We run the schools' drone soccer league for a national education agency and buy by open tender.
We need a ready-to-fly soccer drone: a quadcopter in an open ball, flown through hoops.

1. 5,000 a year. Aim for a unit price of 120 euros, without battery and pilot's equipment.
2. It must drop through the league's 240 mm gauge ring in any attitude.
3. It uses the schools' 3-inch propellers and 14.8 V packs: up to 62 x 32 x 32 mm and 85 g, with an XT60 connector. A pack is changed without tools.
4. Mass without the pack: 180 g. Full thrust: at least 3.5 times the flying weight. Steady draw at full throttle: about 470 W.
5. Players hit posts, floors and each other all match. The cage must keep these off the blades. A hard landing that loads the battery mount with 50 N must leave nothing bent.
6. It takes off upright from a bare floor, unaided. Use is indoors, in dry halls.
7. It sends a live analogue picture on 5.8 GHz to our receivers, from a forward camera whose tilt can be set. Control is on 2.4 GHz. The motors stop on command and on loss of signal.
8. A team badge at least 60 mm across shows from behind and is swapped without tools.
9. Schools do their own repairs. Cage parts and propellers must be replaceable with hand tools and no soldering. Bought parts must be of common types, open to more than one supplier.
10. The maker is a plastics moulder with an electronics line. It can't work carbon-fibre laminate, and the budget covers six moulds at most.

---

**What the numbers ask for**

At its limit the drone weighs 180 + 85 = 265 g in flight, so 3.5 times that is 9.1 N, or 2.3 N a rotor. I size each rotor for 2.9 N, because the mass target looks hard to hold. The worst load on the structure is the landing. The strap can pull 50 N just inside one side slot, 11.5 mm off centre, so the two nearer arms take 14.5 N each instead of 12.5 N.

**A cage that tilts with the drone**

A cage on gimbal rings could roll along a wall while the drone stays level. It also adds rings, pivots and moulds to a product short of both grams and tools. I screw the quadcopter rigidly into the ball.

**Fitting 76 mm blades inside the gauge**

The motors sit on a 126 mm diagonal, 89 mm apart, which leaves 13 mm between propeller discs. The tips reach 63 + 38 = 101 mm from the centre. The ball is 220 mm across with a 1.5 mm wall. At the propellers' height, 20 mm above the seam, its inside radius is 106.6 mm, so the tips have 5.6 mm.

Filling the gauge would add 3.8 mm to that gap, but also about 7% to the shells' area and mass, and it would leave no room for a bent tab. I stay at 232.4 mm over the screw tabs.

**Two halves with different ends**

One half used twice would save a mould. It would also put the large battery opening over the antenna, and every tab would have to suit both sides of the joint. I make two shells. The lower one is cut flat 93 mm below the centre, so it stands on a ring 117 mm across, and its 98 mm opening lets a hand and the pack through. The upper one has a 49 mm opening.

At 5,000 a year and 120 euros, printed cages are out. Both shells are moulded in PA6-GF30. Windows near the pole draw with the mould. Those on the flanks face sideways and need four slides, so each window's flanks lean to suit its own direction of pull.

**From the pack to the ball**

The frame is a flat plate with four arms 8 mm wide. Carbon laminate would save over 40% of its mass, but the maker can't work it. Milling a ribbed frame would take machine time that a price of 120 euros leaves little room for, so it is laser cut from 2.5 mm sheet, then drilled and reamed.

The shells hold the brackets about 104 mm out along each arm's line, and the arm is narrowest from 30 mm out. The stress there is 14.5 N x 74 mm / 8.3 mm³ = 129 MPa. The waist sees a little more: its window and strap slots leave 7 mm of width on each side, so the loaded side takes up to 14.5 N x 73.5 mm / 7.3 mm³ = 146 MPa. 5052-H32 sheet, which yields near 195 MPa, would bend at about 67 N, which leaves little for a harder fall. 7075-T6 yields near 500 MPa and holds to about 170 N.

A polycarbonate bracket caps each arm's end. Two struts run from it to a curved rim, whose 1 mm flange is clamped in the seam. Two pegs in reamed holes set its angle, so that its tab holes meet the shell's spigots. All four corners use the same piece, from one mould. Each strut carries 7.2 N. Where its hollow begins, 28 mm from the screw, that gives about 25 MPa, against a yield near 60.

**Four direct-drive rotors**

A 4800 rpm/V motor gives 2.0 mN m per ampere. At 8 A that is 16 mN m, and four motors draw 4 x 8 x 14.8 = 474 W. Lifting 2.9 N with a 76 mm disc takes 47 W in ideal air. The motor delivers 0.016 x 4,710 rad/s = 75 W at 45,000 rpm, so the propeller must be about 63% efficient. That needs a thrust stand.

The propeller sits on the bell, with no gearing. Two 2 x 5 x 2.5 ball bearings carry the shaft, and a clip under the lower one takes the upward pull. Motors of size 1404 with a 9 mm M2 pattern are a common type.

**One stack for boards and camera**

Speed controller, flight controller and video transmitter share the common 20 x 20 mm M2 pattern. The two controllers ride on silicone grommets, which keep motor vibration from the gyroscope. Lock nuts stop on 18 mm steel sleeves, so the squeeze on the soft stack stays near 1 mm however hard they are tightened.

A moulded TPU canopy tops the stack. It clamps the camera between two cheeks, and the camera looks through the oval window above the front port. The canopy's tail carries the receiver and antenna. A rigid mast could snap in a crash; this one bends.

**Battery, leads and wires**

The pack hangs under the frame in a hook-and-loop strap, against a 3 mm rubber pad that holds it clear of the screw heads. The XT60 stands 60 A for a moment, against peaks of 4 x 14 = 56 A. Its steady rating is 30 A, under the 4 x 8 = 32 A of full throttle, so the flight controller must limit how long that lasts; the time is to be worked out. Its leads are tied over a rubber saddle to a lug on the frame, so a tug doesn't reach the solder. Motor wires lie on the arms under cloth tape. Plugged harnesses serve the flight controller, camera and radios.

**The badge as a bayonet**

A 72 mm ABS plate covers the rear port. Four hooks enter keyholes round the port and lock with a 17.5 degree twist past two small pips. Screws would need a tool.

**Assembly and repair**

The frame takes its pad, stack screws, nuts and sleeves first, then the strap, brackets and motors. The speed controller is soldered, the leads are tied, and the flight controller and canopy follow. Propellers go on last. The quadcopter drops into the lower shell, the upper shell closes it, eight tapping screws go in from above, and the badge twists on. For repair, the badge comes off first because it hooks into both shells.

**Check against the brief**

1. Price: not costed; bought parts, mouldings and labour must be priced before release. Moulded shells, one bracket mould for four corners, a laser-cut frame and common bought parts serve it.
2. Gauge: met, 232.4 mm at the widest against 240 mm.
3. Propellers and pack: met. The largest pack, 70 mm across its corners, passes the 98 mm opening. The strap opens by hand through the base.
4. Mass: missed. The parts add up to an estimated 206 g, to be weighed. Shedding 26 g would thin a cage that item 5 needs stronger, so I ask the league: may it weigh 206 g plus that strengthening? Thrust: 11.6 N / 2.85 N = 4.1 times the weight, to be tested. Draw: 474 W steady if each motor takes the 8 A I assume, to be measured on the thrust stand; peaks go higher.
5. Landing: the frame at up to 146 MPa and the struts at about 25 MPa stay well below yield; the shells' lattice, which passes the load to the floor, is to be tested. Knocks: missed on the four motor diagonals. If the lattice gives 20 N/mm there, as I estimate, it meets a blade at ½ x 20 x 5.6² = 0.31 J, a hit on a post at only 1.5 m/s. The motors must move inward and the lattice there must stiffen, by amounts to be worked out from match speed and proved against a post; this costs gap between the discs and some grams.
6. Standing: met, on the flat ring 117 mm across, with the pack on its axis. Indoor use: met, with open boards.
7. Picture, control and stopping: parts are provided; range and fail-safe to be tested. Once armed, the video transmitter may send 350 mW, but licence-free use in Europe ends at 25 mW: it must be held there, or the league must get a licence. Tilt: met, set by hand and clamped.
8. Badge: met for size, 72 mm against 60 mm. The force of the twist is to be tested.
9. Repair: met for cage and propellers. A motor change still needs soldering, and the tapping screws will wear their plastic threads. How many openings these stand is to be tested; if too few, the lower tabs need metal inserts. Bought parts: motors, propellers, boards' connectors and screws are common types; a second source for the thin stack sleeves is to be confirmed.
10. Tooling: met, five moulds and no laminate.

Besides the XT60, two electrical weak spots need a guard. The speed controller relies on the propellers' wash for cooling and would overheat at full current in still air, as when a crash jams the rotors. So it must cut its own current when it is hot or a rotor stalls; the limits are to be set on the bench. The small harness contacts are rated 1 A, which suits the fitted loads of about 0.4 A, but not the 2.6 A that both converters can draw at their full rating. The 3 A fuse before them lets that pass, so it must become 0.75 A; its hold at switch-on is to be tested.

**Blades within reach of a post**

The model that follows doesn't have the motors further in, the stiffer lattice, the controller's cut-back, the smaller fuse, the time limit on full throttle or the 25 mW limit in flight yet. Blade clearance, the price, the transmitter's power and the bench work on the cut-back, the fuse and the full-throttle limit hold up its release; the mass waits for the stronger cage to be weighed, then for the league's answer.

design.py (build123d, millimetres) builds the pieces and their assembly, and ends with product, the parts list, where each made piece names the folder of its shop programs. Its other words: bodies: what moves as one, the first standing still; joins: how the copies of a body hold; joints: a tree, each at 0 in the pose drawn; cables: drawn only; order: each copy with the way it comes from, and how far; show: about six seconds of the product at work; in_place: wound, tied or threaded where it sits; yearly: how many are made in a year; spec: the ratings, loads, sizes and flows of such a product; turn: leaves its place by turning; drives: what moves each axis; tools: tool points with their payload; balances: it walks, flies, swims or balances. Part 1 of 2:

FILE: design.py
"""Caged soccer drone: a 3-inch quadcopter screwed into a moulded lattice ball. x is forward, the floor is z = 0."""

import functools
import math

from build123d import *


# ---- Ball. Heights are from its centre, which lies in the seam.
BALL_R = 110
WALL = 1.5
INNER_R = BALL_R - WALL
MID_R = BALL_R - WALL / 2
CENTRE_Z = 93  # the lower shell is cut flat this far below the centre
SEAM = 1  # the brackets' flanges lie between the shells
TOP_OPENING_D, TOP_Z = 49, 107
PORT_D = 56
BASE_OPENING_D = 98
BASE_SLOTS, BASE_SLOT_R, BASE_SLOT_W, BASE_SLOT_SWEEP = 16, 53.5, 2.6, 17
RIB_LEAN = 7  # least draft of a rib's flank, degrees
RIB_ROUND = 0.4  # how far the rounded edge of a rib falls back
WINDOW_CORNER = 1.8

# Windows of one eighth of a shell, in the dome's development: (across, down) in mm from the pole; "down" leads to a port.
PETAL = [(27, 66), (15.5, 62.5), (6.5, 51.5), (3, 41), (2, 33), (3.5, 29), (8, 28), (21, 32.5), (35, 40.5), (45, 48), (51, 54), (51, 59.5), (40.5, 64.5)]
UPRIGHT_OVAL = [(0, 64), (11.5, 66), (20.5, 73), (24.5, 88.5), (23, 105.5), (18.5, 121), (10, 130), (0, 133)]  # one half
LARGE_OVAL = [(27, 109.5), (29.5, 90), (37, 73.5), (53, 66.5), (68.5, 71.5), (80.5, 85.5), (85, 103.5), (79, 121.5), (63.5, 136.5), (47, 142), (32, 133.5)]
FLAT_OVAL = [(82, 146), (70, 151.5), (61, 153.5), (56.5, 151), (59.5, 146), (70, 136.5), (82, 124.5), (94, 114.5), (103, 110), (108.5, 112), (110, 118), (105, 127), (95, 137)]
# The small windows: each corner, with how far the side that follows it is hollowed.
POLE_TRIANGLE = [(0, 43, 0.3), (6.5, 60.5, 0), (-6.5, 60.5, 0.3)]
LONG_TRIANGLE = [(13, 25.5, 1.3), (25.5, 13, 1.2), (42, 42, 1.2)]
DROP = [(54.5, 61.5, -1.2), (61.5, 54.5, 0), (67, 67, 0)]
SHOULDER_TRIANGLE = [(22.5, 69, 0.3), (35, 69.5, 0.5), (28, 83.5, 0.4)]
PORT_TRIANGLE = [(9, 135, 1.5), (23.5, 118.5, 0.6), (27, 137.5, 0)]
KITE = [(84.5, 84.5, 2.3), (116, 87.5, 0), (106, 100, 0), (100, 106, 0), (87.5, 116, 2.3)]
SLIVER = [(53, 56.5, -0.5), (47.5, 63, -2.5), (11, 64, 3.8), (45.5, 48, 0)]  # what the flat base leaves of a petal

# Four keyholes round each port take the tail plate's hooks. Angles run anticlockwise, seen from outside.
KEYHOLE_R = (30.6, 32.6, 34)  # inner edge, outer edge of the neck, outer edge of the mouth
KEYHOLE_FROM, KEYHOLE_MOUTH, KEYHOLE_TO, KEYHOLE_LEAN = 25, 41, 55, 17
PIP_AT, PIP_D, PIP_HIGH = 36.5, 3, 0.4  # detent in the necks of two opposite keyholes

TAB_ANGLE = 22  # each side of a port
TAB_CIRCLE_R = 113
TAB_R, TAB_T, TAB_FLARE = 3.2, 3, 28
TAB_ANGLES = [quarter + side * TAB_ANGLE for quarter in (0, 90, 180, 270) for side in (1, -1)]
TAB_SCREW_D, TAB_SCREW_L = 1.7, 6.5  # length
TAB_CLEAR_D, TAB_PILOT_D = 2.1, 1.35  # in the upper and the lower shell
# A spigot on each lower tab gives the screw 2 d of thread, and locates the bracket and the upper tab
SPIGOT_D, SPIGOT_H, SPIGOT_PLAY, SPIGOT_TAPER = 3.5, 2.3, 0.2, 0.1
SPIGOT_HOLE_D = SPIGOT_D + 2 * SPIGOT_PLAY
CHAMFER = 0.3  # lead-in of the pegs and of the spigots' holes

# ---- Tail plate
PLATE_D, PLATE_T, PLATE_GAP = 72, 2, 0.1
PLATE_SKIN, PLATE_STEP = 1.2, 2.5  # over the port it thins to this, across so wide a slope
HOOK_W, HOOK_R, HOOK_BARB, HOOK_FOOT, HOOK_SLOPE = 4.6, (30.8, 32.3), 1.4, 1.5, 18
HOOK_PLAY, HOOK_RAMP = 0.15, (1.2, 0.4)  # under the barb; length and drop of the lead-in at its leading end
HOOK_HOME, HOOK_TWIST = 30.5, 17.5  # where a hook sits in its keyhole, and the turn that frees it

# ---- Frame
MOTOR_DIAGONAL = 126
ARM_L = MOTOR_DIAGONAL / 2
ARM_ANGLES = (45, 135, 225, 315)  # front left, rear left, rear right, front right
FRAME_Z, FRAME_T = -SEAM / 2, 2.5
FRAME_TOP = FRAME_Z + FRAME_T
ARM_W, ARM_END_D = 8, 17
WAIST, WAIST_FILLET, NECK_FILLET = 41, 12, 3
M2, M2_CLEAR_D = 2, 2.2
MOTOR_PCD, SHAFT_RELIEF_D = 9, 4.5  # the 9 mm M2 pattern of 1404 motors
STACK_PITCH = 20  # the 20 x 20 mm M2 board pattern
STRAP_SLOT_L, STRAP_SLOT_W, STRAP_SLOT_Y = 19, 3, 14.5  # one in each side, so that the strap goes either way
FRAME_WINDOW_D = 21
PEG_D, PEG_L, PEG_PITCH, PEG_GRIP = 2, 2.2, 13, 0.05  # two pegs across each arm's end clock its bracket, pressed into reamed holes
PEG_LAND, PEG_RELIEF = 0.5, 30  # the second peg is a diamond pin, so that their distance may scatter: its two lands, and its flanks' angle to the arm
TIE_W, TIE_T, TIE_HEAD = 2.5, 1, (5, 4.7, 3.6)  # the 2.5 x 100 cable tie
TIE_X, SADDLE_W = -22, 11  # a tie binds the battery leads, over a rubber saddle, to a lug on the frame
LUG_END_X, LUG_EAR, LUG_NECK_L = -25.5, 1, 3  # its ears keep the tie on
SADDLE_ARCH_W, SADDLE_CORNER = 5, 0.5  # over the capacitor's legs
GRIP_L, GRIP_W, GRIP_T, GRIP_CORNER = 36, 12, 3, 2  # the pad holds the battery clear of the stack screws' heads
STRAP_W, STRAP_T, STRAP_DROP = 15, 1.2, 15.5
TAPE_FROM, TAPE_W, TAPE_T = 30.5, 12, 0.3

# ---- Clear bracket
PAD_T, PAD_D, PAD_PLAY = 2.5, 20.4, 0.2  # the cup that caps an arm's end
MOTOR_Z = FRAME_TOP + PAD_T
PAD_MOUTH_W = 11.5
STRUT_W, STRUT_H, STRUT_WALL = 5.6, 4, 1.2
STRUT_ROOT_H, STRUT_BLEND = 4.5, 2.5  # a strut is solid and deepest where it blends into the cup
MOTOR_SEAT_D = 16.5
STRUT_Y = TAB_CIRCLE_R * math.sin(math.radians(TAB_ANGLE))  # each strut runs to a tab
CHANNEL_X = (78, 93)  # the centres of the ends of the channel under a strut
RIM_R, RIM_T, RIM_H, RIM_LEDGE = INNER_R - 0.3, 1.2, 7, 1.7  # the rim centres both shells, with 0.3 of play
RIM_END_W = 1.5  # a wall closes the rim's two grooves at each end, and a post at each strut
DRAFT, LEAD_IN = 1.5, 0.4

# ---- Motor 1404
BASE_D, BASE_T, TUBE_D, TUBE_H = 15.7, 3.2, 6.4, 9.2
LEAD_SLEEVE = (11.5, 4.4, 1.8)  # reach, width, height
STATOR_D, STATOR_T, STATOR_Z, TEETH = 14, 4, 4.7, 9
TOOTH_W, YOKE_D, SHOE_T, SLOT_GAP = 1.4, 8, 0.6, 1
COIL_T, COIL_R = 0.7, (4.1, 6.2)
BELL_D, BELL_WALL, BELL_Z, BELL_TOP, BELL_HUB_D = 18.4, 0.7, 3.6, 10.4, 8
SEAT_Z, SPOKES, SPOKE_W = 12.4, 5, 1.4
MAGNETS, MAGNET_SWEEP, AIR_GAP = 12, 24, 0.15
BEARING_D, BEARING_W, BEARING_Z = 5, 2.5, (1, TUBE_H - 2.5)  # 2 x 5 x 2.5, shielded
SHAFT_D, SHAFT_END_D, SHAFT_END_L = 2, 1.5, 4.6
CLIP_GROOVE_D, CLIP_D, CLIP_T = 1.5, 3, 0.4

# ---- Propeller 3016
PROP_D, PROP_PITCH, BLADES = 76, 41, 3
HUB_D, HUB_H, HUB_SCREWS = 10, 5.5, 5  # T-mount: a 1.5 mm bore and two M2 screws 5 apart
BLADE = [(4.2, 4.6, 1.3), (7, 7.2, 1.2), (11, 9.2, 1), (17, 9.8, 0.9), (24, 8.8, 0.8), (31, 6.8, 0.6), (35.5, 5.2, 0.5), (PROP_D / 2 - 0.1, 3, 0.4)]  # radius, chord, thickness
BLADE_ROOT_ANGLE = 34
ROTORS = {"front left": (30, -1), "rear left": (45, 1), "rear right": (55, -1), "front right": (31, 1)}  # first blade's angle; 1 turns anticlockwise

# ---- Board stack
NUT_H = 1.6
BOARD_T, BOARD_CORNER, BOARD_HOLE_D = 1.6, 2, 3.6
GROMMET_D, GROMMET_FLANGE = 4.6, 3  # as fitted
GROMMET_GIVE = 0.2  # each flange is so much higher when free
GROMMET_H = 2 * GROMMET_FLANGE + BOARD_T
GROMMET_FREE_H = GROMMET_H + 2 * GROMMET_GIVE
GROMMET_Z = FRAME_TOP + NUT_H
SLEEVE_D, SLEEVE_BORE, SLEEVE_L = 2.6, 2.1, 18  # each lock nut stops on a steel sleeve, with the soft stack squeezed by 1
SLEEVE_CLEAR_D = SLEEVE_D + 0.2
ESC_L, ESC_W, ESC_Z = 34, 30, GROMMET_Z + GROMMET_FLANGE
FC_L, FC_W, FC_Z = 29, 28, ESC_Z + GROMMET_H
PHASE_PAD_X, PHASE_PAD_Y = (2.7, 8, 13.3), 13.8
BATTERY_PAD_X, BATTERY_PAD_Y, CAN_HOLE_D = -15.2, 4.8, 0.9  # the capacitor's legs go through plated holes between the leads
# JST SH sockets and plugs: depth, width beyond the row of pins, height. A mouth lies inside its board's edge
SH_SOCKET, SH_PLUG, SH_TONGUE = (4.25, 2, 2.9), (2, 1.8, 2.6), (3, 0.6, 1.9)
SH_PITCH, SH_INSET, SH_GRIP = 1, 0.6, 0.04  # the plug is SH_GRIP larger than its socket
HARNESS_PINS, CAMERA_PINS = 8, 3
USB_X, USB_PROUD = 1.5, 0.7  # under the flight controller's right edge
USB_SHELL, USB_MOUTH, USB_TONGUE = (8.94, 3.26, 7.35), (8.34, 2.56, 6.2), (6.69, 0.7, 4.45)  # USB-C: width, height, depth
STACK_SCREW_L, M2_SCREW_L, CAMERA_SCREW_L = 25, 8, 4
VTX_Z, VTX_SIZE, VTX_EAR_D = GROMMET_Z + 2 * GROMMET_H, (18, 22, 1), 6  # the video transmitter is the stack's third board
SINK_X, SINK_SIZE, SINK_BASE, FINS, FIN_T = 3, (11, 10, 4.5), 1, 5, 0.8  # its heat sink

# ---- Canopy, from the underside of its deck
CANOPY_Z = VTX_Z + VTX_SIZE[2]
CANOPY_T, DECK, DECK_W, EAR_D, CANOPY_DRAFT = 2, 18, 21, 6.6, 3
BAY_X, BAY_W = -5.5, 12  # the deck is open to the front, round the transmitter's heat sink
CAMERA_W, CAMERA_AT, CAMERA_TILT = 14, (2.5, 15), 20  # the 14 mm nano camera, M2 side threads
CHEEK_BACK, CHEEK_TOP_R = -5.5, 3.3
TAIL_W, TAIL_FOOT_X, TAIL_LEAN = 10, -DECK / 2, 23
SOCKET_X, SOCKET_Z, SOCKET_D, SOCKET_L = -18.5, 15, 9.4, 8
WEB_FROM, WEB_TO, WEB_T, WEB_HIGH, WEB_LOW = (SOCKET_X, 1), (-3, 7.6), 3.6, 22.5, 5.5  # two webs brace the socket and the tail to the cheeks
STALK_D, STALK_L, ANTENNA_LEAN, CAP_D, CAP_L = 4.8, 8.5, 8, 13, 15.5
CROWN_D, CROWN_H, CAP_SEAM_Z, CAP_SEAM = 11, 1.5, 3, 0.3  # the cap's stepped crown, and the seam above its foot
SOCKET_BORE = (4.5, 4.7)  # at its foot and its mouth, a press on the stalk
CRUSH_RIBS, CRUSH_RIB_D, CRUSH = 3, 1.2, 0.3  # ribs in the socket, and how far the stalk flattens each
CAMERA_BACK, CAMERA_FRONT, LENS_D, LENS_L = 5, 4, 10, 8
RECEIVER_SIZE = (13, 10, 3)
AERIAL_D, AERIAL_L, AERIAL_LEAN = 2, 18, 15

# ---- Supply
BATTERY_LEAD_D, PHASE_WIRE_D, SIGNAL_WIRE_D = 3, 1.2, 0.8  # silicone wire; the battery leads are 16 AWG
LEAD_Z, LEAD_Y = ESC_Z + BOARD_T + BATTERY_LEAD_D / 2, (SADDLE_W - BATTERY_LEAD_D) / 2  # where the leads lie on their saddle
CAN_D, CAN_L, CAN_X, CAN_Z, CAN_TIE_X = 8, 12, -30, 4.4, -37.5
CAN_LEG_D, CAN_WIRE_D, CAN_LEG_PITCH = 1, 0.6, 3.5  # sleeved, bare
PLUG_SIZE, PLUG_PINS, PLUG_PIN_D, PLUG_KEY = (15.6, 8.1, 16), 7.2, 3.5, 2.4  # XT60
PLUG_AT, PLUG_DROOP, PLUG_ROLL = (-83, 0, -13.5), 56, 30

ON_BASE = (Align.CENTER, Align.CENTER, Align.MIN)


def polar(radius, angle):
    return radius * math.cos(math.radians(angle)), radius * math.sin(math.radians(angle))


def ball_height(radius, off_axis):
    return math.sqrt(radius**2 - off_axis**2)


def on_ball(point):
    """The direction from the ball's centre to a point of the dome's development."""
    way = Vector(point)
    return way.normalized() * math.sin(way.length / MID_R) + Vector(0, 0, math.cos(way.length / MID_R))


def smooth(points):
    """A closed curve through the points: the middle one of three laps, which has no kink where it closes."""
    return Edge.make_spline([Vector(p) for p in points * 3 + points[:1]]).trim(1 / 3, 2 / 3)


def cornered(corners):
    """An outline of arcs, anticlockwise from corner to corner, with its corners rounded."""
    sides = []
    for (*start, hollow), (*end, _) in zip(corners, corners[1:] + corners[:1]):
        a, b = Vector(start), Vector(end)
        sides.append(Edge.make_three_point_arc(a, (a + b) / 2 + Vector(0, 0, hollow).cross((b - a).normalized()), b) if hollow else Edge.make_line(a, b))
    outline = Face(Wire(sides))
    return outline.fillet_2d(WINDOW_CORNER, outline.vertices()).outer_wire()


def window(outline, pull, stations=56):
    """The cutter of one window: square to the wall with a rounded mouth, and leaning further wherever the mould's steel needs it to draw."""
    ups = [on_ball(outline.position_at((k + 0.4) / stations)) for k in range(stations)]
    middle = sum(ups, Vector()).normalized()
    if (ups[0] - middle).cross(ups[1] - middle).dot(middle) < 0:
        ups.reverse()
    flanks = []
    for k, up in enumerate(ups):
        out = (ups[(k + 1) % stations] - ups[k - 1]).cross(up).normalized()
        drift = pull / pull.dot(up) - up
        share = (1 + math.tanh(2.5 * out.dot(drift.normalized()))) / 2
        flanks.append((up, out, out * math.tan(math.radians(RIB_LEAN)) + drift * share))
    levels = [(-0.6 * WALL, 0), (-0.2 * WALL, 0), (0.2 * WALL, 0.2 * RIB_ROUND), (0.6 * WALL, 1.5 * RIB_ROUND)]
    curves = [Edge.make_spline([up * (MID_R + h) + slope * h + out * flare for up, out, slope in flanks], periodic=True, parameters=list(range(stations + 1))) for h, flare in levels]
    rings = [Wire([curve.trim(k / 5, (k + 1) / 5) for k in range(5)]) for curve in curves]
    skins = [Shell.make_loft(rings), Shell.make_loft([Vertex(middle * BALL_R / 2), rings[0]]), Shell.make_loft([rings[-1], Vertex(middle * BALL_R * 1.3)])]
    return Solid(Shell([face for skin in skins for face in skin.faces()]))


def crown_windows(lower):
    """The cutters near the pole, in the eighth between +y and the diagonal. The mould's cavity forms them."""
    outlines = [cornered(SLIVER)] if lower else [smooth(PETAL), cornered(POLE_TRIANGLE), cornered(LONG_TRIANGLE)]
    return [window(outline, Vector(0, 0, 1)) for outline in outlines + [cornered(DROP), cornered(SHOULDER_TRIANGLE)]]


@functools.cache
def flank_windows():
    """The cutters lower down, which a slide forms; the upright oval comes first."""
    upright = smooth(UPRIGHT_OVAL + [(-x, y) for x, y in UPRIGHT_OVAL[-2:0:-1]])
    return [window(outline, Vector(0, 1, 0)) for outline in (upright, smooth(LARGE_OVAL), smooth(FLAT_OVAL), cornered(PORT_TRIANGLE), cornered(KITE))]


def port_cutter():
    return Solid.make_cone(PORT_D / 2, PORT_D / 2 + 0.2, 5 * WALL, Plane.ZX.offset(ball_height(INNER_R, PORT_D / 2) - 1))


def opening_cutter(lower):
    flat, radius = (CENTRE_Z, BASE_OPENING_D / 2) if lower else (TOP_Z, TOP_OPENING_D / 2)
    return Solid.make_cone(radius + 0.2, radius - 0.1, 3 * WALL, Plane.XY.offset(flat - 2 * WALL))


def base_slots():
    with BuildPart() as slots:
        with BuildSketch(Plane.XY.offset(CENTRE_Z)):
            with PolarLocations(0, BASE_SLOTS):
                SlotArc(Edge.make_circle(BASE_SLOT_R, start_angle=-BASE_SLOT_SWEEP / 2, end_angle=BASE_SLOT_SWEEP / 2), BASE_SLOT_W)
        extrude(amount=WALL + 1, both=True)
    return slots.solids()


def keyhole(pip):
    """The cutter of one keyhole, round a port on the z axis. Its outer flank leans, so as to stand square to the wall."""
    inner, neck, mouth = KEYHOLE_R
    low, lean = ball_height(INNER_R, mouth) - 0.5, math.tan(math.radians(KEYHOLE_LEAN))
    with BuildPart() as part:
        for outer, start, end in ((neck, KEYHOLE_FROM, KEYHOLE_MOUTH), (mouth, KEYHOLE_MOUTH, KEYHOLE_TO)):
            flank = lambda z: (outer + (z - ball_height(INNER_R, outer)) * lean, z)
            with BuildSketch(Plane.XZ.rotated((0, 0, start))):
                Polygon((inner, low), flank(low), flank(low + 3 * WALL), (inner, low + 3 * WALL), align=None)
            revolve(axis=Axis.Z, revolution_arc=end - start)
        if pip:
            with Locations(polar(inner + PIP_HIGH - PIP_D / 2, PIP_AT)):
                Cylinder(PIP_D / 2, 3 * BALL_R, mode=Mode.SUBTRACT)
    return part.solid()


def tab_outline(root):
    """A screw tab on the x axis: a round nose whose flanks flare back to the radius root."""
    nose = Vector(TAB_CIRCLE_R, 0) + Vector(polar(TAB_R, 90 - TAB_FLARE))
    half = nose.Y + (nose.X - root) * math.tan(math.radians(TAB_FLARE))
    with BuildSketch() as sketch:
        with BuildLine():
            Polyline((nose.X, nose.Y), (root, half), (root, -half), (nose.X, -nose.Y))
            ThreePointArc((nose.X, -nose.Y), (TAB_CIRCLE_R + TAB_R, 0), (nose.X, nose.Y))
        make_face()
    return sketch.sketch


def turned(*outline):
    """A solid about z, through the points (radius, z) from one end to the other."""
    with BuildPart() as part:
        with BuildSketch(Plane.XZ):
            Polygon((0, outline[0][1]), *outline, (0, outline[-1][1]), align=None)
        revolve(axis=Axis.Z)
    return part.solid()


def spigot():
    """It reaches across the seam, from a tab of the lower shell at the origin."""
    nose, tip = SPIGOT_D / 2 - SPIGOT_TAPER, SEAM / 2 - SPIGOT_H
    return turned((nose - LEAD_IN, tip), (nose, tip + LEAD_IN), (SPIGOT_D / 2, SEAM / 2))


def spigot_seat():
    """The cutter of its recess in the upper shell."""
    mouth, face = SPIGOT_HOLE_D / 2, SEAM / 2
    return turned((mouth + CHAMFER, face), (mouth, face + CHAMFER), (mouth - SPIGOT_TAPER, SPIGOT_H - face + SPIGOT_PLAY))


def dome_section(radius, flat):
    """Half the section of a solid dome that stands on the seam and is cut off at the height flat."""
    with BuildSketch() as sketch:
        Circle(radius)
        with Locations((0, SEAM / 2)):
            Rectangle(radius + 1, flat - SEAM / 2, align=(Align.MIN, Align.MIN), mode=Mode.INTERSECT)
    return sketch.sketch


def shell_eighth(lower):
    """One eighth of a shell, between +y and the diagonal, with the pole toward +z."""
    flat, diagonal = CENTRE_Z if lower else TOP_Z, Plane.XZ.rotated((0, 0, 45))
    wall, tab = dome_section(BALL_R, flat) - dome_section(INNER_R, flat - WALL), tab_outline(INNER_R + 0.5)
    openings, windows = [opening_cutter(lower), port_cutter(), *(base_slots() if lower else [])], crown_windows(lower) + flank_windows()
    with BuildPart() as part:
        revolve(diagonal * wall, Axis.Z, 45)
        add(openings, mode=Mode.SUBTRACT)
        extrude(Plane.XY.offset(SEAM / 2) * tab.rotate(Axis.Z, 90 - TAB_ANGLE), amount=TAB_T, dir=(0, 0, 1))
        with Locations(polar(TAB_CIRCLE_R, 90 - TAB_ANGLE)):
            add(spigot() if lower else spigot_seat(), mode=Mode.ADD if lower else Mode.SUBTRACT)
            Cylinder((TAB_PILOT_D if lower else TAB_CLEAR_D) / 2, 4 * TAB_T, mode=Mode.SUBTRACT)
        add(windows, mode=Mode.SUBTRACT)
    return part.solid()


def keyhole_cutters():
    """The two keyholes above the port at +y."""
    plane = Plane(origin=(0, 0, 0), x_dir=(-1, 0, 0), z_dir=(0, 1, 0))
    return [plane * keyhole(pip=True), plane * keyhole(pip=False).rotate(Axis.Z, 90)]


def shell(lower):
    """The eighth and its mirror image, each with its keyhole, four times round, knitted into one solid."""
    eighth, keyholes = shell_eighth(lower), keyhole_cutters()
    halves = [eighth - keyholes[1], eighth.mirror(Plane.YZ) - keyholes[0]]
    on_mirror = lambda face: face.geom_type == GeomType.PLANE and abs(face.normal_at().Z) + abs(face.normal_at().dot(face.center())) < 0.01
    skin = [face for half in halves for face in half.faces() if not on_mirror(face)]
    return Solid(Shell([face.rotate(Axis.Z, quarter) for quarter in (0, 90, 180, 270) for face in skin]))


def make_upper_shell():
    return shell(lower=False)


def make_lower_shell():
    return shell(lower=True)


HOOK_Z = ball_height(INNER_R - HOOK_PLAY, HOOK_R[1])  # where a barb meets its leg, just inside the shell
HOOK_ROOF = ball_height(BALL_R + 0.05, KEYHOLE_R[1])  # of the flat relief through which a slide frees the barb


def make_tail_plate():
    """A domed disc on the ball's surface, its axis along z, with four bayonet hooks behind it."""
    under, over = BALL_R + PLATE_GAP, BALL_R + PLATE_GAP + PLATE_T
    thin, edge, (back, face) = over - PLATE_SKIN, PLATE_D / 2, HOOK_R
    at = lambda radius, off_axis: (off_axis, ball_height(radius, off_axis))
    ledge = HOOK_Z - HOOK_BARB * math.tan(math.radians(HOOK_SLOPE))
    root, tip, foot = under + PLATE_T / 2, face + HOOK_BARB, ledge - HOOK_FOOT
    with BuildPart() as part:
        with BuildSketch(Plane.XZ) as section:
            with BuildLine():
                ThreePointArc((0, thin), at(thin, edge / 2), at(thin, PORT_D / 2 - PLATE_STEP))
                Line(at(thin, PORT_D / 2 - PLATE_STEP), at(under, PORT_D / 2))
                ThreePointArc(at(under, PORT_D / 2), at(under, face), at(under, edge))
                Line(at(under, edge), at(over, edge - 0.1))
                ThreePointArc(at(over, edge - 0.1), at(over, edge / 2), (0, over))
                Line((0, over), (0, thin))
            make_face()
            fillet(section.vertices().sort_by(Axis.X)[-2], PLATE_T / 3)
        revolve(axis=Axis.Z)
        for quarter in (0, 90, 180, 270):
            with Locations(Rotation(0, 0, quarter) * Location((face, 0, HOOK_ROOF))):
                Box(edge, HOOK_W, PLATE_T, align=(Align.MIN, Align.CENTER, Align.MAX), mode=Mode.SUBTRACT)
            with BuildSketch(Plane.XZ.rotated((0, 0, quarter))):
                Polygon(at(root, back - 0.1), (back, foot), (tip - 0.4, foot), (tip, foot + 0.4), (tip, ledge), (face, HOOK_Z), (face, HOOK_ROOF), (tip, HOOK_ROOF), at(root, tip), align=None)
            extrude(amount=HOOK_W / 2, both=True)
            with BuildSketch(Plane.YZ.rotated((0, 0, quarter)).offset(face)):
                with Locations((-HOOK_W / 2, HOOK_Z)):
                    Polygon((0, 0), (0, -HOOK_RAMP[1]), (HOOK_RAMP[0], 0), align=None)
            extrude(amount=2 * HOOK_BARB, dir=Vector(HOOK_BARB, 0, ledge - HOOK_Z).normalized().rotate(Axis.Z, quarter), mode=Mode.SUBTRACT)
    return part.part


MOTOR_XY = polar(ARM_L, 45)[0]
STACK_HOLES = [(x * STACK_PITCH / 2, y * STACK_PITCH / 2) for x, y in ((1, 1), (-1, 1), (-1, -1), (1, -1))]
MOTOR_HOLES = [polar(MOTOR_PCD / 2, angle) for angle in (0, 90, 180, 270)]
PEGS = [Vector(ARM_L, side * PEG_PITCH / 2) for side in (1, -1)]  # on an arm along x
PEG_HOLES = [peg.rotate(Axis.Z, angle) for angle in ARM_ANGLES for peg in PEGS]
BRACKET_HOLES = [polar(TAB_CIRCLE_R, angle) for angle in (TAB_ANGLE, 90 - TAB_ANGLE)]


def bracket_rim():
    """A quarter of a ring of cross section: an upright wall, a ledge inside it and the flange outside, with posts across its grooves."""
    lean = math.tan(math.radians(DRAFT))
    inner, high, floor, end = RIM_R - RIM_T, RIM_H / 2, SEAM / 2, PORT_D / 2 + 0.2
    ledge, crest = inner - RIM_LEDGE, RIM_R - high * lean
    both_sides = lambda *upper: [*upper, *[(r, -z) for r, z in reversed(upper)]]
    with BuildPart() as part:
        with BuildSketch(Plane.XZ):
            Polygon(*both_sides((ledge, floor), (inner, floor), (inner + high * lean, high), (crest, high), (RIM_R, floor), (BALL_R, floor)), align=None)
        revolve(axis=Axis.Z, revolution_arc=90)
        with BuildPart(mode=Mode.PRIVATE) as posts:
            with BuildSketch(Plane.XZ):
                Polygon(*both_sides((ledge, floor), (ledge + high * lean, high), (inner + RIM_T / 2, high)), align=None)
            revolve(axis=Axis.Z, revolution_arc=45)
            with BuildSketch():
                for y, wide in ((end, 2 * RIM_END_W), (STRUT_Y, STRUT_W - 2 * STRUT_WALL)):
                    with Locations((0, y)):
                        Rectangle(2 * BALL_R, wide)
            extrude(amount=RIM_H, both=True, mode=Mode.INTERSECT)
        add([*posts.solids(), *posts.part.mirror(Plane.XZ.rotated((0, 0, 45))).solids()])
        with Locations((end, end, 0)):
            Box(BALL_R, BALL_R, 2 * RIM_H, align=(Align.MIN, Align.MIN, Align.CENTER), mode=Mode.INTERSECT)
    return part.part


def bracket_struts():
    """The cup's body with both struts, which grow shallower toward the rim."""
    motor, reach = Vector(MOTOR_XY, MOTOR_XY), BALL_R - MOTOR_XY
    with BuildPart() as part:
        with BuildSketch(Plane.XY.offset(FRAME_Z)) as plan:
            with Locations(motor):
                Circle(PAD_D / 2)
            with Locations((MOTOR_XY, STRUT_Y)):
                Rectangle(reach, STRUT_W, align=(Align.MIN, Align.CENTER))
            with Locations((STRUT_Y, MOTOR_XY)):
                Rectangle(STRUT_W, reach, align=(Align.CENTER, Align.MIN))
            fillet([v for v in plan.vertices() if (Vector(v) - motor).length < PAD_D], STRUT_BLEND)
        extrude(amount=STRUT_ROOT_H, taper=DRAFT)
        with BuildSketch(Plane.XZ.shift_origin((0, 0, FRAME_Z)).moved(Location(motor))):
            Polygon((PAD_D / 2 + 2 * STRUT_BLEND, STRUT_ROOT_H), (CHANNEL_X[1] - MOTOR_XY, STRUT_H), (BALL_R, STRUT_H), (BALL_R, STRUT_ROOT_H), align=None)
        revolve(axis=Axis(motor, (0, 0, 1)), mode=Mode.SUBTRACT)
        with BuildSketch(Plane.XY.offset(FRAME_Z)):
            middle, outer = sum(CHANNEL_X) / 2, CHANNEL_X[1]
            SlotCenterPoint((middle, STRUT_Y), (outer, STRUT_Y), STRUT_W - 2 * STRUT_WALL)
            SlotCenterPoint((STRUT_Y, middle), (STRUT_Y, outer), STRUT_W - 2 * STRUT_WALL)
        extrude(amount=STRUT_H - STRUT_WALL, taper=DRAFT, mode=Mode.SUBTRACT)
        Cylinder(RIM_R - RIM_T / 2, 2 * RIM_H, mode=Mode.INTERSECT)
    return part.part


def peg(diamond):
    """It hangs in the cup of an arm along x. A diamond bears only along the arm, and is free toward the other peg."""
    pin, tip = (PEG_D + PEG_GRIP) / 2, FRAME_TOP - PEG_L
    with BuildPart() as part:
        add(turned((pin - CHAMFER, tip), (pin, tip + CHAMFER), (pin, FRAME_TOP)))
        if diamond:
            slope = math.tan(math.radians(PEG_RELIEF))
            waist = PEG_LAND / 2 + ball_height(pin, PEG_LAND / 2) * slope
            with BuildSketch(Plane.XY.offset(tip)):
                Polygon((waist / slope, 0), (0, waist), (-waist / slope, 0), (0, -waist), align=None)
            extrude(amount=PEG_L, mode=Mode.INTERSECT)
    return part.part


def make_bracket():
    """The front left one, about the ball's centre: a cup pegged over the arm's end, two struts, and a rim whose flange lies in the seam."""
    lean, cup, hole = math.tan(math.radians(DRAFT)), ARM_END_D / 2 + PAD_PLAY, SPIGOT_HOLE_D / 2
    rim, struts, tab = bracket_rim(), bracket_struts(), tab_outline(INNER_R + 0.5)
    pegs = peg(diamond=False), peg(diamond=True)
    tab_hole = turned((hole + CHAMFER, -SEAM / 2), (hole, CHAMFER - SEAM / 2), (hole, SEAM / 2))
    with BuildPart() as part:
        add([rim, struts])
        for angle in (TAB_ANGLE, 90 - TAB_ANGLE):
            extrude(Plane.XY.offset(-SEAM / 2) * tab.rotate(Axis.Z, angle), amount=SEAM, dir=(0, 0, 1))
        with Locations((MOTOR_XY, MOTOR_XY, FRAME_Z)):
            Cylinder(MOTOR_SEAT_D / 2, FRAME_T + PAD_T, align=ON_BASE)
            Cone(cup + FRAME_T * lean, cup, FRAME_T, align=ON_BASE, mode=Mode.SUBTRACT)
            Cone(cup + LEAD_IN + 0.1, cup, LEAD_IN + 0.1, align=ON_BASE, mode=Mode.SUBTRACT)
            Box(PAD_D, PAD_MOUTH_W, FRAME_T, rotation=(0, 0, 45), align=(Align.MAX, Align.CENTER, Align.MIN), mode=Mode.SUBTRACT)
            Cylinder(SHAFT_RELIEF_D / 2, 5 * FRAME_T, mode=Mode.SUBTRACT)
            with Locations(MOTOR_HOLES):
                Cylinder(M2_CLEAR_D / 2, 5 * FRAME_T, mode=Mode.SUBTRACT)
        for place, pin in zip(PEG_HOLES, pegs):
            with Locations(place):
                add(pin, rotation=(0, 0, ARM_ANGLES[0]))
        with Locations(BRACKET_HOLES):
            add(tab_hole, mode=Mode.SUBTRACT)
    return part.part


def frame_outline():
    with BuildSketch() as sketch:
        flat = WAIST / 2 - ARM_W / math.sqrt(2)  # half the length of the flat between two arms
        Polygon(*[Vector(WAIST / 2, side * flat).rotate(Axis.Z, quarter) for quarter in (0, 90, 180, 270) for side in (-1, 1)], align=None)
        with PolarLocations(ARM_L / 2, 4, 45):
            Rectangle(ARM_L, ARM_W)
        fillet([v for v in sketch.vertices() if Vector(v).length < ARM_L / 2], WAIST_FILLET)
        with PolarLocations(ARM_L, 4, 45):
            Circle(ARM_END_D / 2)
        fillet([v for v in sketch.vertices() if ARM_L - ARM_END_D / 2 < Vector(v).length < ARM_L - ARM_W / 2], NECK_FILLET)
        with Locations((LUG_END_X, 0)):
            Rectangle(-LUG_END_X, SADDLE_W, align=(Align.MIN, Align.CENTER))
            Rectangle(-LUG_END_X - WAIST / 2 - LUG_NECK_L, SADDLE_W + 2 * LUG_EAR, align=(Align.MIN, Align.CENTER))
        fillet([v for v in sketch.vertices() if v.X < 0 and abs(v.Y) < SADDLE_W / 2 + 2 * LUG_EAR], (LUG_NECK_L - TIE_W) / 2)
    return sketch.sketch


def make_frame():
    outline = frame_outline()
    with BuildPart() as part:
        with BuildSketch():
            add(outline)
            Circle(FRAME_WINDOW_D / 2, mode=Mode.SUBTRACT)
            with PolarLocations(STRAP_SLOT_Y, 4):
                SlotOverall(STRAP_SLOT_L, STRAP_SLOT_W, rotation=90, mode=Mode.SUBTRACT)
        extrude(amount=FRAME_T)
        with Locations(STACK_HOLES):
            Hole(M2_CLEAR_D / 2)
        with Locations(PEG_HOLES):
            Hole(PEG_D / 2)
        with Locations([polar(ARM_L, angle) for angle in ARM_ANGLES]):
            Hole(SHAFT_RELIEF_D / 2)
            with Locations(MOTOR_HOLES):
                Hole(M2_CLEAR_D / 2)
    return part.part


def saddle_outline():
    """An arch that stands on the frame at y = 0, touches the capacitor's legs and carries the battery leads."""
    high, arch = LEAD_Z - BATTERY_LEAD_D / 2 - FRAME_TOP, CAN_Z + CAN_LEG_D / 2 - FRAME_TOP
    side = [(SADDLE_ARCH_W / 2, arch), (SADDLE_ARCH_W / 2, 0), (SADDLE_W / 2, 0), (SADDLE_W / 2, high)]
    return side + [(-x, y) for x, y in reversed(side)]


def make_lead_saddle():
    with BuildPart() as part:
        with BuildSketch() as sketch:
            Polygon(*saddle_outline(), align=None)
            fillet(sketch.vertices(), SADDLE_CORNER)
        extrude(amount=GRIP_T)
    return part.part


def make_battery_pad():
    with BuildPart() as part:
        with BuildSketch():
            RectangleRounded(GRIP_L, GRIP_W, GRIP_CORNER)
        extrude(amount=GRIP_T)
    return part.part


def tail_x(z):
    """Where the back of the canopy's tail lies at that height."""
    return TAIL_FOOT_X - z * math.tan(math.radians(TAIL_LEAN))


def make_canopy():
    """A deck on the stack's sleeves, two cheeks for the camera, and a braced tail that carries the receiver and the antenna's socket."""
    (pivot_x, pivot_z), lean, clamp_lean = CAMERA_AT, math.tan(math.radians(CANOPY_DRAFT)), math.tan(math.radians(DRAFT))
    top, thick = SOCKET_Z + CANOPY_T, CANOPY_T / math.cos(math.radians(TAIL_LEAN))
    with BuildPart() as part:
        with BuildSketch() as deck:
            Rectangle(DECK, DECK_W)
            with Locations(STACK_HOLES):
                Circle(EAR_D / 2)
            fillet([v for v in deck.vertices() if min(abs(v.X), abs(v.Y)) < DECK / 2], 1.2)
        extrude(amount=CANOPY_T, taper=CANOPY_DRAFT)
        with BuildSketch():
            with Locations((BAY_X, 0)):
                Rectangle(DECK, BAY_W, align=(Align.MIN, Align.CENTER))
            with Locations(STACK_HOLES):
                Circle(SLEEVE_CLEAR_D / 2)
        extrude(amount=CANOPY_T, taper=-CANOPY_DRAFT, mode=Mode.SUBTRACT)
        with BuildPart(mode=Mode.PRIVATE) as cheek:
            with BuildSketch(Plane.XZ):
                with BuildLine():
                    crown = CenterArc(CAMERA_AT, CHEEK_TOP_R, CANOPY_DRAFT, 160)
                    Polyline(crown @ 1, (CHEEK_BACK, CANOPY_T), (pivot_x + CHEEK_TOP_R + (pivot_z - CANOPY_T) * lean, CANOPY_T), crown @ 0)
                make_face()
            extrude(amount=DECK, both=True)
            with BuildSketch(Plane.YZ):
                inside, outside = CAMERA_W / 2, CAMERA_W / 2 + CANOPY_T
                Polygon((inside - pivot_z * clamp_lean, 0), (outside + pivot_z * lean, 0), (outside - pivot_z * lean, 2 * pivot_z), (inside + pivot_z * clamp_lean, 2 * pivot_z), align=None)
            extrude(amount=DECK, both=True, mode=Mode.INTERSECT)
            with Locations(Plane.XZ * Location(CAMERA_AT)):
                Cylinder(M2_CLEAR_D / 2, 2 * DECK, mode=Mode.SUBTRACT)
        with BuildPart(mode=Mode.PRIVATE) as web:
            with BuildSketch():
                SlotCenterPoint((Vector(WEB_FROM) + Vector(WEB_TO)) / 2, WEB_TO, WEB_T)
            extrude(amount=WEB_HIGH, taper=CANOPY_DRAFT)
            with BuildSketch(Plane.XZ):
                Polygon((TAIL_FOOT_X, 0), (0, 0), (0, WEB_LOW), (SOCKET_X + STALK_D / 2, WEB_HIGH), (SOCKET_X, WEB_HIGH), (SOCKET_X, SOCKET_Z), (tail_x(SOCKET_Z), SOCKET_Z), align=None)
            extrude(amount=DECK, both=True, mode=Mode.INTERSECT)
        add([cheek.part, cheek.part.mirror(Plane.XZ), web.part, web.part.mirror(Plane.XZ)])
        with BuildPart(mode=Mode.PRIVATE) as tail:
            with BuildSketch(Plane.XZ):
                Polygon((TAIL_FOOT_X, 0), (TAIL_FOOT_X + thick, 0), (tail_x(top) + thick, top), (SOCKET_X, top), (SOCKET_X, SOCKET_Z), (tail_x(SOCKET_Z), SOCKET_Z), align=None)
            extrude(amount=TAIL_W, both=True)
            with BuildSketch(Plane.YZ):
                Trapezoid(TAIL_W, top, 90 - CANOPY_DRAFT, align=(Align.CENTER, Align.MIN))
            extrude(amount=2 * DECK, both=True, mode=Mode.INTERSECT)
        add(tail.part)
        with Locations((SOCKET_X, 0, SOCKET_Z)):
            Cone(SOCKET_D / 2, SOCKET_D / 2 - SOCKET_L * lean, SOCKET_L, align=ON_BASE)
            Cone(SOCKET_BORE[0] / 2, SOCKET_BORE[1] / 2, SOCKET_L, align=ON_BASE, mode=Mode.SUBTRACT)
        chamfer(part.faces().sort_by(Axis.Z)[-1].inner_wires()[0].edges(), LEAD_IN)
        with Locations((SOCKET_X, 0, SOCKET_Z)), PolarLocations((STALK_D + CRUSH_RIB_D) / 2 - CRUSH, CRUSH_RIBS):
            Cylinder(CRUSH_RIB_D / 2, SOCKET_L / 2, align=ON_BASE)
            with Locations((0, 0, SOCKET_L / 2)):
                Cone(CRUSH_RIB_D / 2, CRUSH_RIB_D / 8, SOCKET_L / 3, align=ON_BASE)
    return part.part


CAN_HOLES = [(BATTERY_PAD_X, side * CAN_LEG_PITCH / 2) for side in (-1, 1)]  # plus, minus


def board(length, width, lead_holes=()):
    with BuildPart() as part:
        with BuildSketch():
            RectangleRounded(length, width, BOARD_CORNER)
        extrude(amount=BOARD_T)
        with Locations(STACK_HOLES):
            Hole(BOARD_HOLE_D / 2)
        if lead_holes:
            with Locations(lead_holes):
                Hole(CAN_HOLE_D / 2)
    return part.part


def make_speed_controller():
    return board(ESC_L, ESC_W, CAN_HOLES)


def make_flight_controller():
    return board(FC_L, FC_W)


# ---- Bought: the motor, whose leads leave toward -x, -y


def make_motor_base():
    reach, wide, high = LEAD_SLEEVE
    with BuildPart() as part:
        Cylinder(BASE_D / 2, BASE_T, align=ON_BASE)
        chamfer(part.edges().sort_by(Axis.Z)[-1], 0.7)
        with PolarLocations(BASE_D / 2 - 1.4, 3, 315, 270):
            Cylinder(1.9, 3 * BASE_T, mode=Mode.SUBTRACT)  # air reaches the coils between the screws
        with BuildSketch(Plane.YZ.rotated((0, 0, 225)).offset(BASE_D / 2 - 2)):
            with Locations((0, high / 2 + 0.3)):
                SlotOverall(wide, high)
        extrude(amount=reach - BASE_D / 2 + 2)
        Cylinder(TUBE_D / 2 + 0.2, STATOR_Z, align=ON_BASE)
        Cylinder(TUBE_D / 2, TUBE_H, align=ON_BASE)
        Hole(BEARING_D / 2 - 0.4)
        Cylinder(BEARING_D / 2, BEARING_Z[0] + BEARING_W, align=ON_BASE, mode=Mode.SUBTRACT)
        with Locations((0, 0, BEARING_Z[1])):
            Cylinder(BEARING_D / 2, BEARING_W, align=ON_BASE, mode=Mode.SUBTRACT)
        with Locations(MOTOR_HOLES):
            Hole(M2 / 2)
    return part.part


def make_stator_core():
    with BuildPart() as part:
        with BuildSketch(Plane.XY.offset(STATOR_Z)):
            Circle(STATOR_D / 2)
            Circle(STATOR_D / 2 - SHOE_T, mode=Mode.SUBTRACT)
            with PolarLocations(STATOR_D / 2, TEETH, 180 / TEETH):
                Rectangle(3 * SHOE_T, SLOT_GAP, mode=Mode.SUBTRACT)
            with PolarLocations(STATOR_D / 4, TEETH):
                Rectangle(STATOR_D / 2 - SHOE_T, TOOTH_W)
            Circle(YOKE_D / 2)
            Circle(TUBE_D / 2, mode=Mode.SUBTRACT)
        extrude(amount=STATOR_T)
    return part.part


def make_stator_coils():
    with BuildPart() as part:
        for k in range(TEETH):
            with BuildSketch(Plane.YZ.rotated((0, 0, k * 360 / TEETH)).offset(COIL_R[0])):
                with Locations((0, STATOR_Z + STATOR_T / 2)):
                    RectangleRounded(TOOTH_W + 2 * COIL_T, STATOR_T + 2 * COIL_T, COIL_T + 0.3)
                    Rectangle(TOOTH_W, STATOR_T, mode=Mode.SUBTRACT)
            extrude(amount=COIL_R[1] - COIL_R[0])
        with Locations((0, 0, STATOR_Z - COIL_T - 0.6)):  # the links from coil to coil
            Cylinder(COIL_R[1] + 0.6, 0.8, align=ON_BASE)
            Cylinder(COIL_R[1] - 0.6, 0.8, align=ON_BASE, mode=Mode.SUBTRACT)
    return part.part


def make_motor_bell():
    rim, bore, hub, under = BELL_D / 2, BELL_D / 2 - BELL_WALL, BELL_HUB_D / 2, TUBE_H + 0.6
    with BuildPart() as part:
        with BuildSketch(Plane.XZ):
            Polygon((bore, BELL_Z), (rim, BELL_Z), (rim, BELL_TOP), (rim - 1, BELL_TOP + 1), (hub, SEAT_Z - 0.3), (hub, SEAT_Z), (SHAFT_D / 2, SEAT_Z), (SHAFT_D / 2, TUBE_H),
                    (SHAFT_D / 2 + 0.4, TUBE_H), (SHAFT_D / 2 + 0.4, under), (hub - 0.2, under), (hub + 0.6, BELL_TOP + 0.4), (bore, BELL_TOP - 0.4), align=None)
        revolve(axis=Axis.Z)
        with BuildSketch(Plane.XY.offset(TUBE_H)) as vents:
            Circle(bore - 0.6)
            Circle(hub + 0.4, mode=Mode.SUBTRACT)
            with PolarLocations(rim / 2, SPOKES):
                Rectangle(rim, SPOKE_W, mode=Mode.SUBTRACT)
            fillet(vents.vertices(), 0.8)
        extrude(amount=SEAT_Z - TUBE_H, mode=Mode.SUBTRACT)
        with GridLocations(HUB_SCREWS, 0, 2, 1):
            Hole(M2 / 2)
    return part.part


def make_magnet():
    with BuildPart() as part:
        with BuildSketch(Plane.XZ):
            with Locations((STATOR_D / 2 + AIR_GAP, STATOR_Z)):
                Rectangle(BELL_D / 2 - BELL_WALL - STATOR_D / 2 - AIR_GAP, STATOR_T, align=(Align.MIN, Align.MIN))
        revolve(axis=Axis.Z, revolution_arc=MAGNET_SWEEP)
    return part.part


def ring(outside, inside, high):
    with BuildPart() as part:
        Cylinder(outside / 2, high, align=ON_BASE)
        Hole(inside / 2)
    return part.part


def make_motor_shaft():
    with BuildPart() as part:
        with Locations((0, 0, BEARING_Z[0] - CLIP_T - 0.4)):
            Cylinder(SHAFT_D / 2, SEAT_Z - BEARING_Z[0] + CLIP_T + 0.4, align=ON_BASE)
        with Locations((0, 0, BEARING_Z[0] - CLIP_T)):
            add(ring(CLIP_D, CLIP_GROOVE_D, CLIP_T), mode=Mode.SUBTRACT)
        with Locations((0, 0, SEAT_Z)):
            Cylinder(SHAFT_END_D / 2, SHAFT_END_L, align=ON_BASE)
        chamfer(part.edges().sort_by(Axis.Z)[-1], 0.2)
    return part.part


def make_shaft_clip():
    with BuildPart() as part:
        add(ring(CLIP_D, CLIP_GROOVE_D, CLIP_T))
        Box(CLIP_D, CLIP_GROOVE_D - 0.3, CLIP_T, align=(Align.MIN, Align.CENTER, Align.MIN), mode=Mode.SUBTRACT)
    return part.part


def make_bearing_outer_ring():
    """With its balls and shields."""
    return ring(BEARING_D, SHAFT_D + 1.1, BEARING_W)


def make_bearing_inner_ring():
    return ring(SHAFT_D + 1, SHAFT_D, BEARING_W)


# ---- Bought: the rest


@functools.cache
def make_propeller_cw():
    """Turns clockwise, seen from above."""
    with BuildPart() as blade:
        for radius, chord, thick in BLADE:
            twist = min(math.degrees(math.atan(PROP_PITCH / (2 * math.pi * radius))), BLADE_ROOT_ANGLE)
            with BuildSketch(Plane.YZ.offset(radius)):
                with Locations((0, HUB_H / 2 + 0.3)):
                    Ellipse(chord / 2, thick / 2, rotation=-twist)
        loft()
    with BuildPart() as part:
        Cylinder(HUB_D / 2, HUB_H, align=ON_BASE)
        with PolarLocations(0, BLADES):
            add(blade.part)
        Hole(SHAFT_END_D / 2)
        with GridLocations(HUB_SCREWS, 0, 2, 1):
            Hole(M2_CLEAR_D / 2)
    return part.part


def make_propeller_ccw():
    return mirror(make_propeller_cw(), Plane.XZ)


def make_grommet():
    """At its free height; z = 0 is where its foot lies once it is squeezed."""
    with BuildPart() as part:
        with Locations((0, 0, -GROMMET_GIVE)):
            add(ring(GROMMET_D, SLEEVE_D, GROMMET_FREE_H))
        with Locations((0, 0, GROMMET_FLANGE)):
            add(ring(GROMMET_D, BOARD_HOLE_D, BOARD_T), mode=Mode.SUBTRACT)
        chamfer([e for e in part.edges().filter_by(GeomType.CIRCLE) if e.radius > M2 and abs(e.center().Z - GROMMET_H / 2) > BOARD_T], 0.3)
    return part.part


def make_stack_sleeve():
    return ring(SLEEVE_D, SLEEVE_BORE, SLEEVE_L)


def cable_tie(bundle, head_at):
    """Closed round a bundle that runs along x, with its tail cut flush. The head stands on the left side, at (y, z)."""
    long, wide, high = TIE_HEAD
    with BuildPart() as part:
        with BuildSketch(Plane.YZ):
            offset(bundle, TIE_T)
            add(bundle, mode=Mode.SUBTRACT)
        extrude(amount=TIE_W / 2, both=True)
        with BuildSketch(Plane.ZX.offset(head_at[0] + TIE_T / 2)):
            with Locations((head_at[1], 0)):
                RectangleRounded(long, wide, TIE_T)
        extrude(amount=high - TIE_T / 2)
    return part.part

def make_lead_tie():
    """Round the frame's lug, the saddle and both battery leads."""
    with BuildSketch() as bundle:
        with Locations((0, FRAME_Z)):
            Rectangle(SADDLE_W, LEAD_Z + BATTERY_LEAD_D / 2 - FRAME_Z, align=(Align.CENTER, Align.MIN))
        fillet(bundle.vertices().group_by(Axis.Y)[-1], BATTERY_LEAD_D / 2)
    return cable_tie(bundle.sketch, (SADDLE_W / 2, FRAME_TOP + TIE_HEAD[0] / 2 + TIE_T))


def make_capacitor_tie():
    """Round the can and the two battery leads that lie on it."""
    can, lead = Vector(0, CAN_Z), Vector(BATTERY_LEAD_D / 2, LEAD_Z)
    way = (lead - can).normalized()
    out = way.rotate(Axis.Z, -math.degrees(math.acos((CAN_D - BATTERY_LEAD_D) / 2 / (lead - can).length)))
    with BuildSketch() as bundle:
        with BuildLine():
            belly = TangentArc(can - Vector(0, CAN_D / 2), can + out * CAN_D / 2, tangent=(1, 0))
            flank = Line(belly @ 1, lead + out * BATTERY_LEAD_D / 2)
            shoulder = TangentArc(flank @ 1, lead + Vector(0, BATTERY_LEAD_D / 2), tangent=flank % 1)
            Line(shoulder @ 1, (0, (shoulder @ 1).Y))
            mirror(about=Plane.YZ)
        make_face()
    return cable_tie(bundle.sketch, (CAN_D / 2, CAN_Z))


def make_battery_strap():
    """Over the frame and down through the side slots; z = 0 is the frame's underside."""
    half, top = STRAP_SLOT_Y + STRAP_T / 2, FRAME_T + STRAP_T
    with BuildPart() as part:
        for inset, mode in ((0, Mode.ADD), (STRAP_T, Mode.SUBTRACT)):
            with BuildSketch(Plane.YZ) as loop:
                with Locations((0, (top - STRAP_DROP) / 2)):
                    Rectangle(2 * (half - inset), top + STRAP_DROP - 2 * inset)
                fillet(loop.vertices().group_by(Axis.Y)[0], STRAP_DROP - 2 - inset)
                fillet(loop.vertices().group_by(Axis.Y)[-1], STRAP_T + 0.6 - inset)
            extrude(amount=STRAP_W / 2, both=True, mode=mode)
    return part.part


def make_arm_tape():
    """Round an arm along x and the three wires on it. z = 0 is the frame's underside."""
    with BuildPart() as part:
        with BuildSketch(Plane.YZ):
            crest = 1.5 * PHASE_WIRE_D + 0.3
            side = [(ARM_W / 2, 0), (ARM_W / 2, FRAME_T), (crest, FRAME_T + PHASE_WIRE_D + 0.3)]
            inside = Polygon(*side, *[(-y, z) for y, z in reversed(side)], align=None, mode=Mode.PRIVATE)
            offset(inside, TAPE_T)
            add(inside, mode=Mode.SUBTRACT)
        extrude(amount=TAPE_W)
    return part.part


def make_camera():
    """Looks along x; the side threads lie on the y axis."""
    with BuildPart() as part:
        with BuildSketch(Plane.YZ.offset(-CAMERA_BACK)):
            RectangleRounded(CAMERA_W, CAMERA_W, 1.5)
        extrude(amount=CAMERA_BACK + CAMERA_FRONT)
        with Locations(Plane.YZ.offset(CAMERA_FRONT)):
            Cylinder(LENS_D / 2 - 1, LENS_L, align=ON_BASE)
        with Locations(Plane.YZ.offset(CAMERA_FRONT + LENS_L)):
            Cylinder(LENS_D / 2, LENS_L / 2, align=(Align.CENTER, Align.CENTER, Align.MAX))
            Cone(LENS_D / 4, LENS_D / 2 - 1, 1, align=(Align.CENTER, Align.CENTER, Align.MAX), mode=Mode.SUBTRACT)
        with Locations(Plane.XZ.offset(CAMERA_W / 2), Plane.ZX.offset(CAMERA_W / 2)):
            Cylinder(M2 / 2, 6, mode=Mode.SUBTRACT)
    return part.part


def make_camera_plug():
    with BuildPart() as part:
        with Locations((-CAMERA_BACK, 0, CAMERA_W / 4)):
            Box(2.5, 6, 3.5, align=(Align.MAX, Align.CENTER, Align.CENTER))
    return part.part


def make_video_transmitter():
    """Its board, on the 20 x 20 mm pattern."""
    length, width, thick = VTX_SIZE
    with BuildPart() as part:
        with BuildSketch():
            Rectangle(length, width)
            with Locations(STACK_HOLES):
                Circle(VTX_EAR_D / 2)
                Circle(SLEEVE_CLEAR_D / 2, mode=Mode.SUBTRACT)
        extrude(amount=thick)
    return part.part


def make_transmitter_sink():
    """It lies on the amplifier, with its fins along the line of flight."""
    length, width, high = SINK_SIZE
    with BuildPart() as part:
        Box(length, width, SINK_BASE, align=ON_BASE)
        with GridLocations(0, (width - FIN_T) / (FINS - 1), 1, FINS):
            Box(length, FIN_T, high, align=ON_BASE)
    return part.part


def make_receiver():
    """In its sleeve. x runs up the canopy's tail, z away from it."""
    length, width, high = RECEIVER_SIZE
    with BuildPart() as part:
        Box(length, width, high, align=(Align.MIN, Align.CENTER, Align.MIN))
        fillet(part.edges().filter_by(Axis.X), 1)
    return part.part


def make_receiver_aerial():
    length, width, high = RECEIVER_SIZE
    with BuildPart() as part:
        with Locations(Location((length - 3, width / 4, high + AERIAL_D / 2 - 0.3), (0, 90 - AERIAL_LEAN, 0))):
            Cylinder(AERIAL_D / 2, AERIAL_L, align=ON_BASE)
        fillet(part.edges().sort_by(Axis.X)[-1], AERIAL_D / 3)
        split(bisect_by=Plane.XY.offset(high))
    return part.part


def make_video_antenna():
    """z = 0 is the top of the canopy's socket; the stalk bends forward above it."""
    with BuildPart() as part:
        with Locations((0, 0, 1)):
            Cylinder(STALK_D / 2, SOCKET_L - 1, align=(Align.CENTER, Align.CENTER, Align.MAX))
        with BuildSketch(Plane.XZ.rotated((0, ANTENNA_LEAN, 0))) as section:
            top, seam, stalk, cap = STALK_L + CAP_L, STALK_L + CAP_SEAM_Z, STALK_D / 2 - 0.2, CAP_D / 2
            Polygon((0, 0.5), (stalk, 0.5), (stalk, STALK_L - 1), (cap - 1.5, STALK_L - 0.5), (cap, STALK_L + 1.5), (cap, seam - CAP_SEAM), (cap - CAP_SEAM, seam), (cap, seam + CAP_SEAM),
                    (cap - 0.2, top - CROWN_H), (CROWN_D / 2, top - CROWN_H / 2), (CROWN_D / 2, top), (0, top), align=None)
            fillet(section.vertices().group_by(Axis.Y)[-1].sort_by(Axis.X)[-1], CROWN_H / 3)
        revolve(axis=Axis((0, 0, 0), (math.sin(math.radians(ANTENNA_LEAN)), 0, math.cos(math.radians(ANTENNA_LEAN)))))
    return part.part


def make_capacitor():
    """About the ball's centre, with its sleeved legs at their own pitch, bent up through the speed controller."""
    with BuildPart() as part:
        with Locations(Plane.YZ.offset(CAN_X - CAN_L) * Location((0, CAN_Z))):
            Cylinder(CAN_D / 2, CAN_L, align=ON_BASE)
        fillet(part.edges().filter_by(GeomType.CIRCLE), 0.6)
        with Locations(Plane.YZ.offset(CAN_X - 2) * Location((0, CAN_Z))):
            Torus(CAN_D / 2 + 0.2, 0.6, mode=Mode.SUBTRACT)
        for x, y in CAN_HOLES:
            with BuildSketch(Plane.YZ.offset(CAN_X)):
                with Locations((y, CAN_Z)):
                    Circle(CAN_LEG_D / 2)
            extrude(amount=-ESC_L / 2 - CAN_X)
            with BuildLine():
                FilletPolyline((-ESC_L / 2, y, CAN_Z), (x, y, CAN_Z), (x, y, ESC_Z + BOARD_T + CAN_WIRE_D), radius=CAN_LEG_D)
            with BuildSketch(Plane.YZ.offset(-ESC_L / 2)):
                with Locations((y, CAN_Z)):
                    Circle(CAN_WIRE_D / 2)
            sweep()
    return part.part


def make_battery_plug():
    """XT60, male pins in a keyed shroud that opens toward +z; the leads enter at z = 0."""
    wide, thick, long = PLUG_SIZE
    with BuildPart() as part:
        with BuildSketch() as shroud:
            Rectangle(wide, thick)
            chamfer(shroud.vertices().group_by(Axis.X)[-1], PLUG_KEY)
        extrude(amount=long)
        with BuildSketch(Plane.XY.offset(long)):
            offset(shroud.sketch, -0.7)
            with GridLocations(PLUG_PINS, 0, 2, 1):
                Circle(PLUG_PIN_D / 2, mode=Mode.SUBTRACT)
        extrude(amount=-long / 2, mode=Mode.SUBTRACT)
    return part.part


def make_usb_socket():
    """The origin is the middle of its mouth, which faces -y."""
    with BuildPart() as part:
        for (wide, high, deep), mode in ((USB_SHELL, Mode.ADD), (USB_MOUTH, Mode.SUBTRACT)):
            with BuildSketch(Plane.XZ):
                RectangleRounded(wide, high, high / 2 - 0.3)
            extrude(amount=-deep, mode=mode)
        with BuildSketch(Plane.XZ.offset(-USB_MOUTH[2])):
            Rectangle(*USB_TONGUE[:2])
        extrude(amount=USB_TONGUE[2])
    return part.part


def sh_size(size, pins):
    deep, margin, high = size
    return deep, pins * SH_PITCH + margin, high


def sh_socket(pins):
    """JST SH: the origin is the middle of its mouth, which faces +x."""
    with BuildPart() as part:
        Box(*sh_size(SH_SOCKET, pins), align=(Align.MAX, Align.CENTER, Align.CENTER))
        Box(*sh_size(SH_TONGUE, pins), align=(Align.MAX, Align.CENTER, Align.CENTER), mode=Mode.SUBTRACT)
    return part.part


def sh_plug(pins):
    """As it sits in its socket."""
    with BuildPart() as part:
        Box(*sh_size(SH_PLUG, pins), align=(Align.MIN, Align.CENTER, Align.CENTER))
        deep, wide, high = sh_size(SH_TONGUE, pins)
        Box(deep, wide + SH_GRIP, high + SH_GRIP, align=(Align.MAX, Align.CENTER, Align.CENTER))
        chamfer(part.faces().sort_by(Axis.X)[0].edges(), CHAMFER)
    return part.part


def make_harness_socket():
    return sh_socket(HARNESS_PINS)


def make_harness_plug():
    return sh_plug(HARNESS_PINS)


def make_video_socket():
    return sh_socket(CAMERA_PINS)


def make_video_plug():
    return sh_plug(CAMERA_PINS)


def cap_screw(length):
    """ISO 4762 M2."""
    with BuildPart() as part:
        Cylinder(1.9, M2, align=ON_BASE)
        chamfer(part.edges().sort_by(Axis.Z)[-1], 0.15)
        Cylinder(M2 / 2, length, align=(Align.CENTER, Align.CENTER, Align.MAX))
        with BuildSketch(Plane.XY.offset(M2)):
            RegularPolygon(0.75, 6, major_radius=False)
        extrude(amount=-1.1, mode=Mode.SUBTRACT)
    return part.part


def pan_screw(d, length, head_d, head_h, point=0):
    """A pan head with a cross recess: ISO 7045, or a tapping screw with its point."""
    with BuildPart() as part:
        Cylinder(head_d / 2, head_h, align=ON_BASE)
        fillet(part.edges().sort_by(Axis.Z)[-1], head_h / 2)
        Cylinder(d / 2, length - point, align=(Align.CENTER, Align.CENTER, Align.MAX))
        if point:
            with Locations((0, 0, -length)):
                Cone(0.15, d / 2, point, align=ON_BASE)
        with Locations((0, 0, head_h)), PolarLocations(0, 2, 0, 180):
            Box(head_d / 2, d / 4, head_h, mode=Mode.SUBTRACT)
    return part.part


def make_tab_screw():
    return pan_screw(TAB_SCREW_D, TAB_SCREW_L, 3.2, 1.4, point=1.4)


def make_stack_screw():
    return pan_screw(M2, STACK_SCREW_L, 4, 1.6)


def make_camera_screw():
    return pan_screw(M2, CAMERA_SCREW_L, 4, 1.6)


def make_motor_screw():
    return cap_screw(M2_SCREW_L)


def make_propeller_screw():
    return cap_screw(M2_SCREW_L)


def nut(collar):
    """ISO 4032 M2, or ISO 10511 with its collar."""
    with BuildPart() as part:
        with BuildSketch():
            RegularPolygon(M2, 6, major_radius=False)
        extrude(amount=NUT_H)
        if collar:
            Cylinder(1.9, NUT_H + collar, align=ON_BASE)
        Hole(M2 / 2)
    return part.part


def make_frame_nut():
    return nut(0)


def make_lock_nut():
    return nut(0.6)


# ---- Places
CENTRE = Location((0, 0, CENTRE_Z))
UPSIDE_DOWN = Rotation(180, 0, 0)
ARMS = [CENTRE * Rotation(0, 0, angle - 45) for angle in ARM_ANGLES]
STATORS = [arm * Location((MOTOR_XY, MOTOR_XY, MOTOR_Z)) for arm in ARMS]
BELLS = [Location(stator.position) * Rotation(0, 0, blade) for stator, (blade, _) in zip(STATORS, ROTORS.values())]
HUBS = [bell * Location((0, 0, SEAT_Z)) for bell in BELLS]
CANOPY = CENTRE * Location((0, 0, CANOPY_Z))
CAMERA = CANOPY * Location((CAMERA_AT[0], 0, CAMERA_AT[1])) * Rotation(0, -CAMERA_TILT, 0)
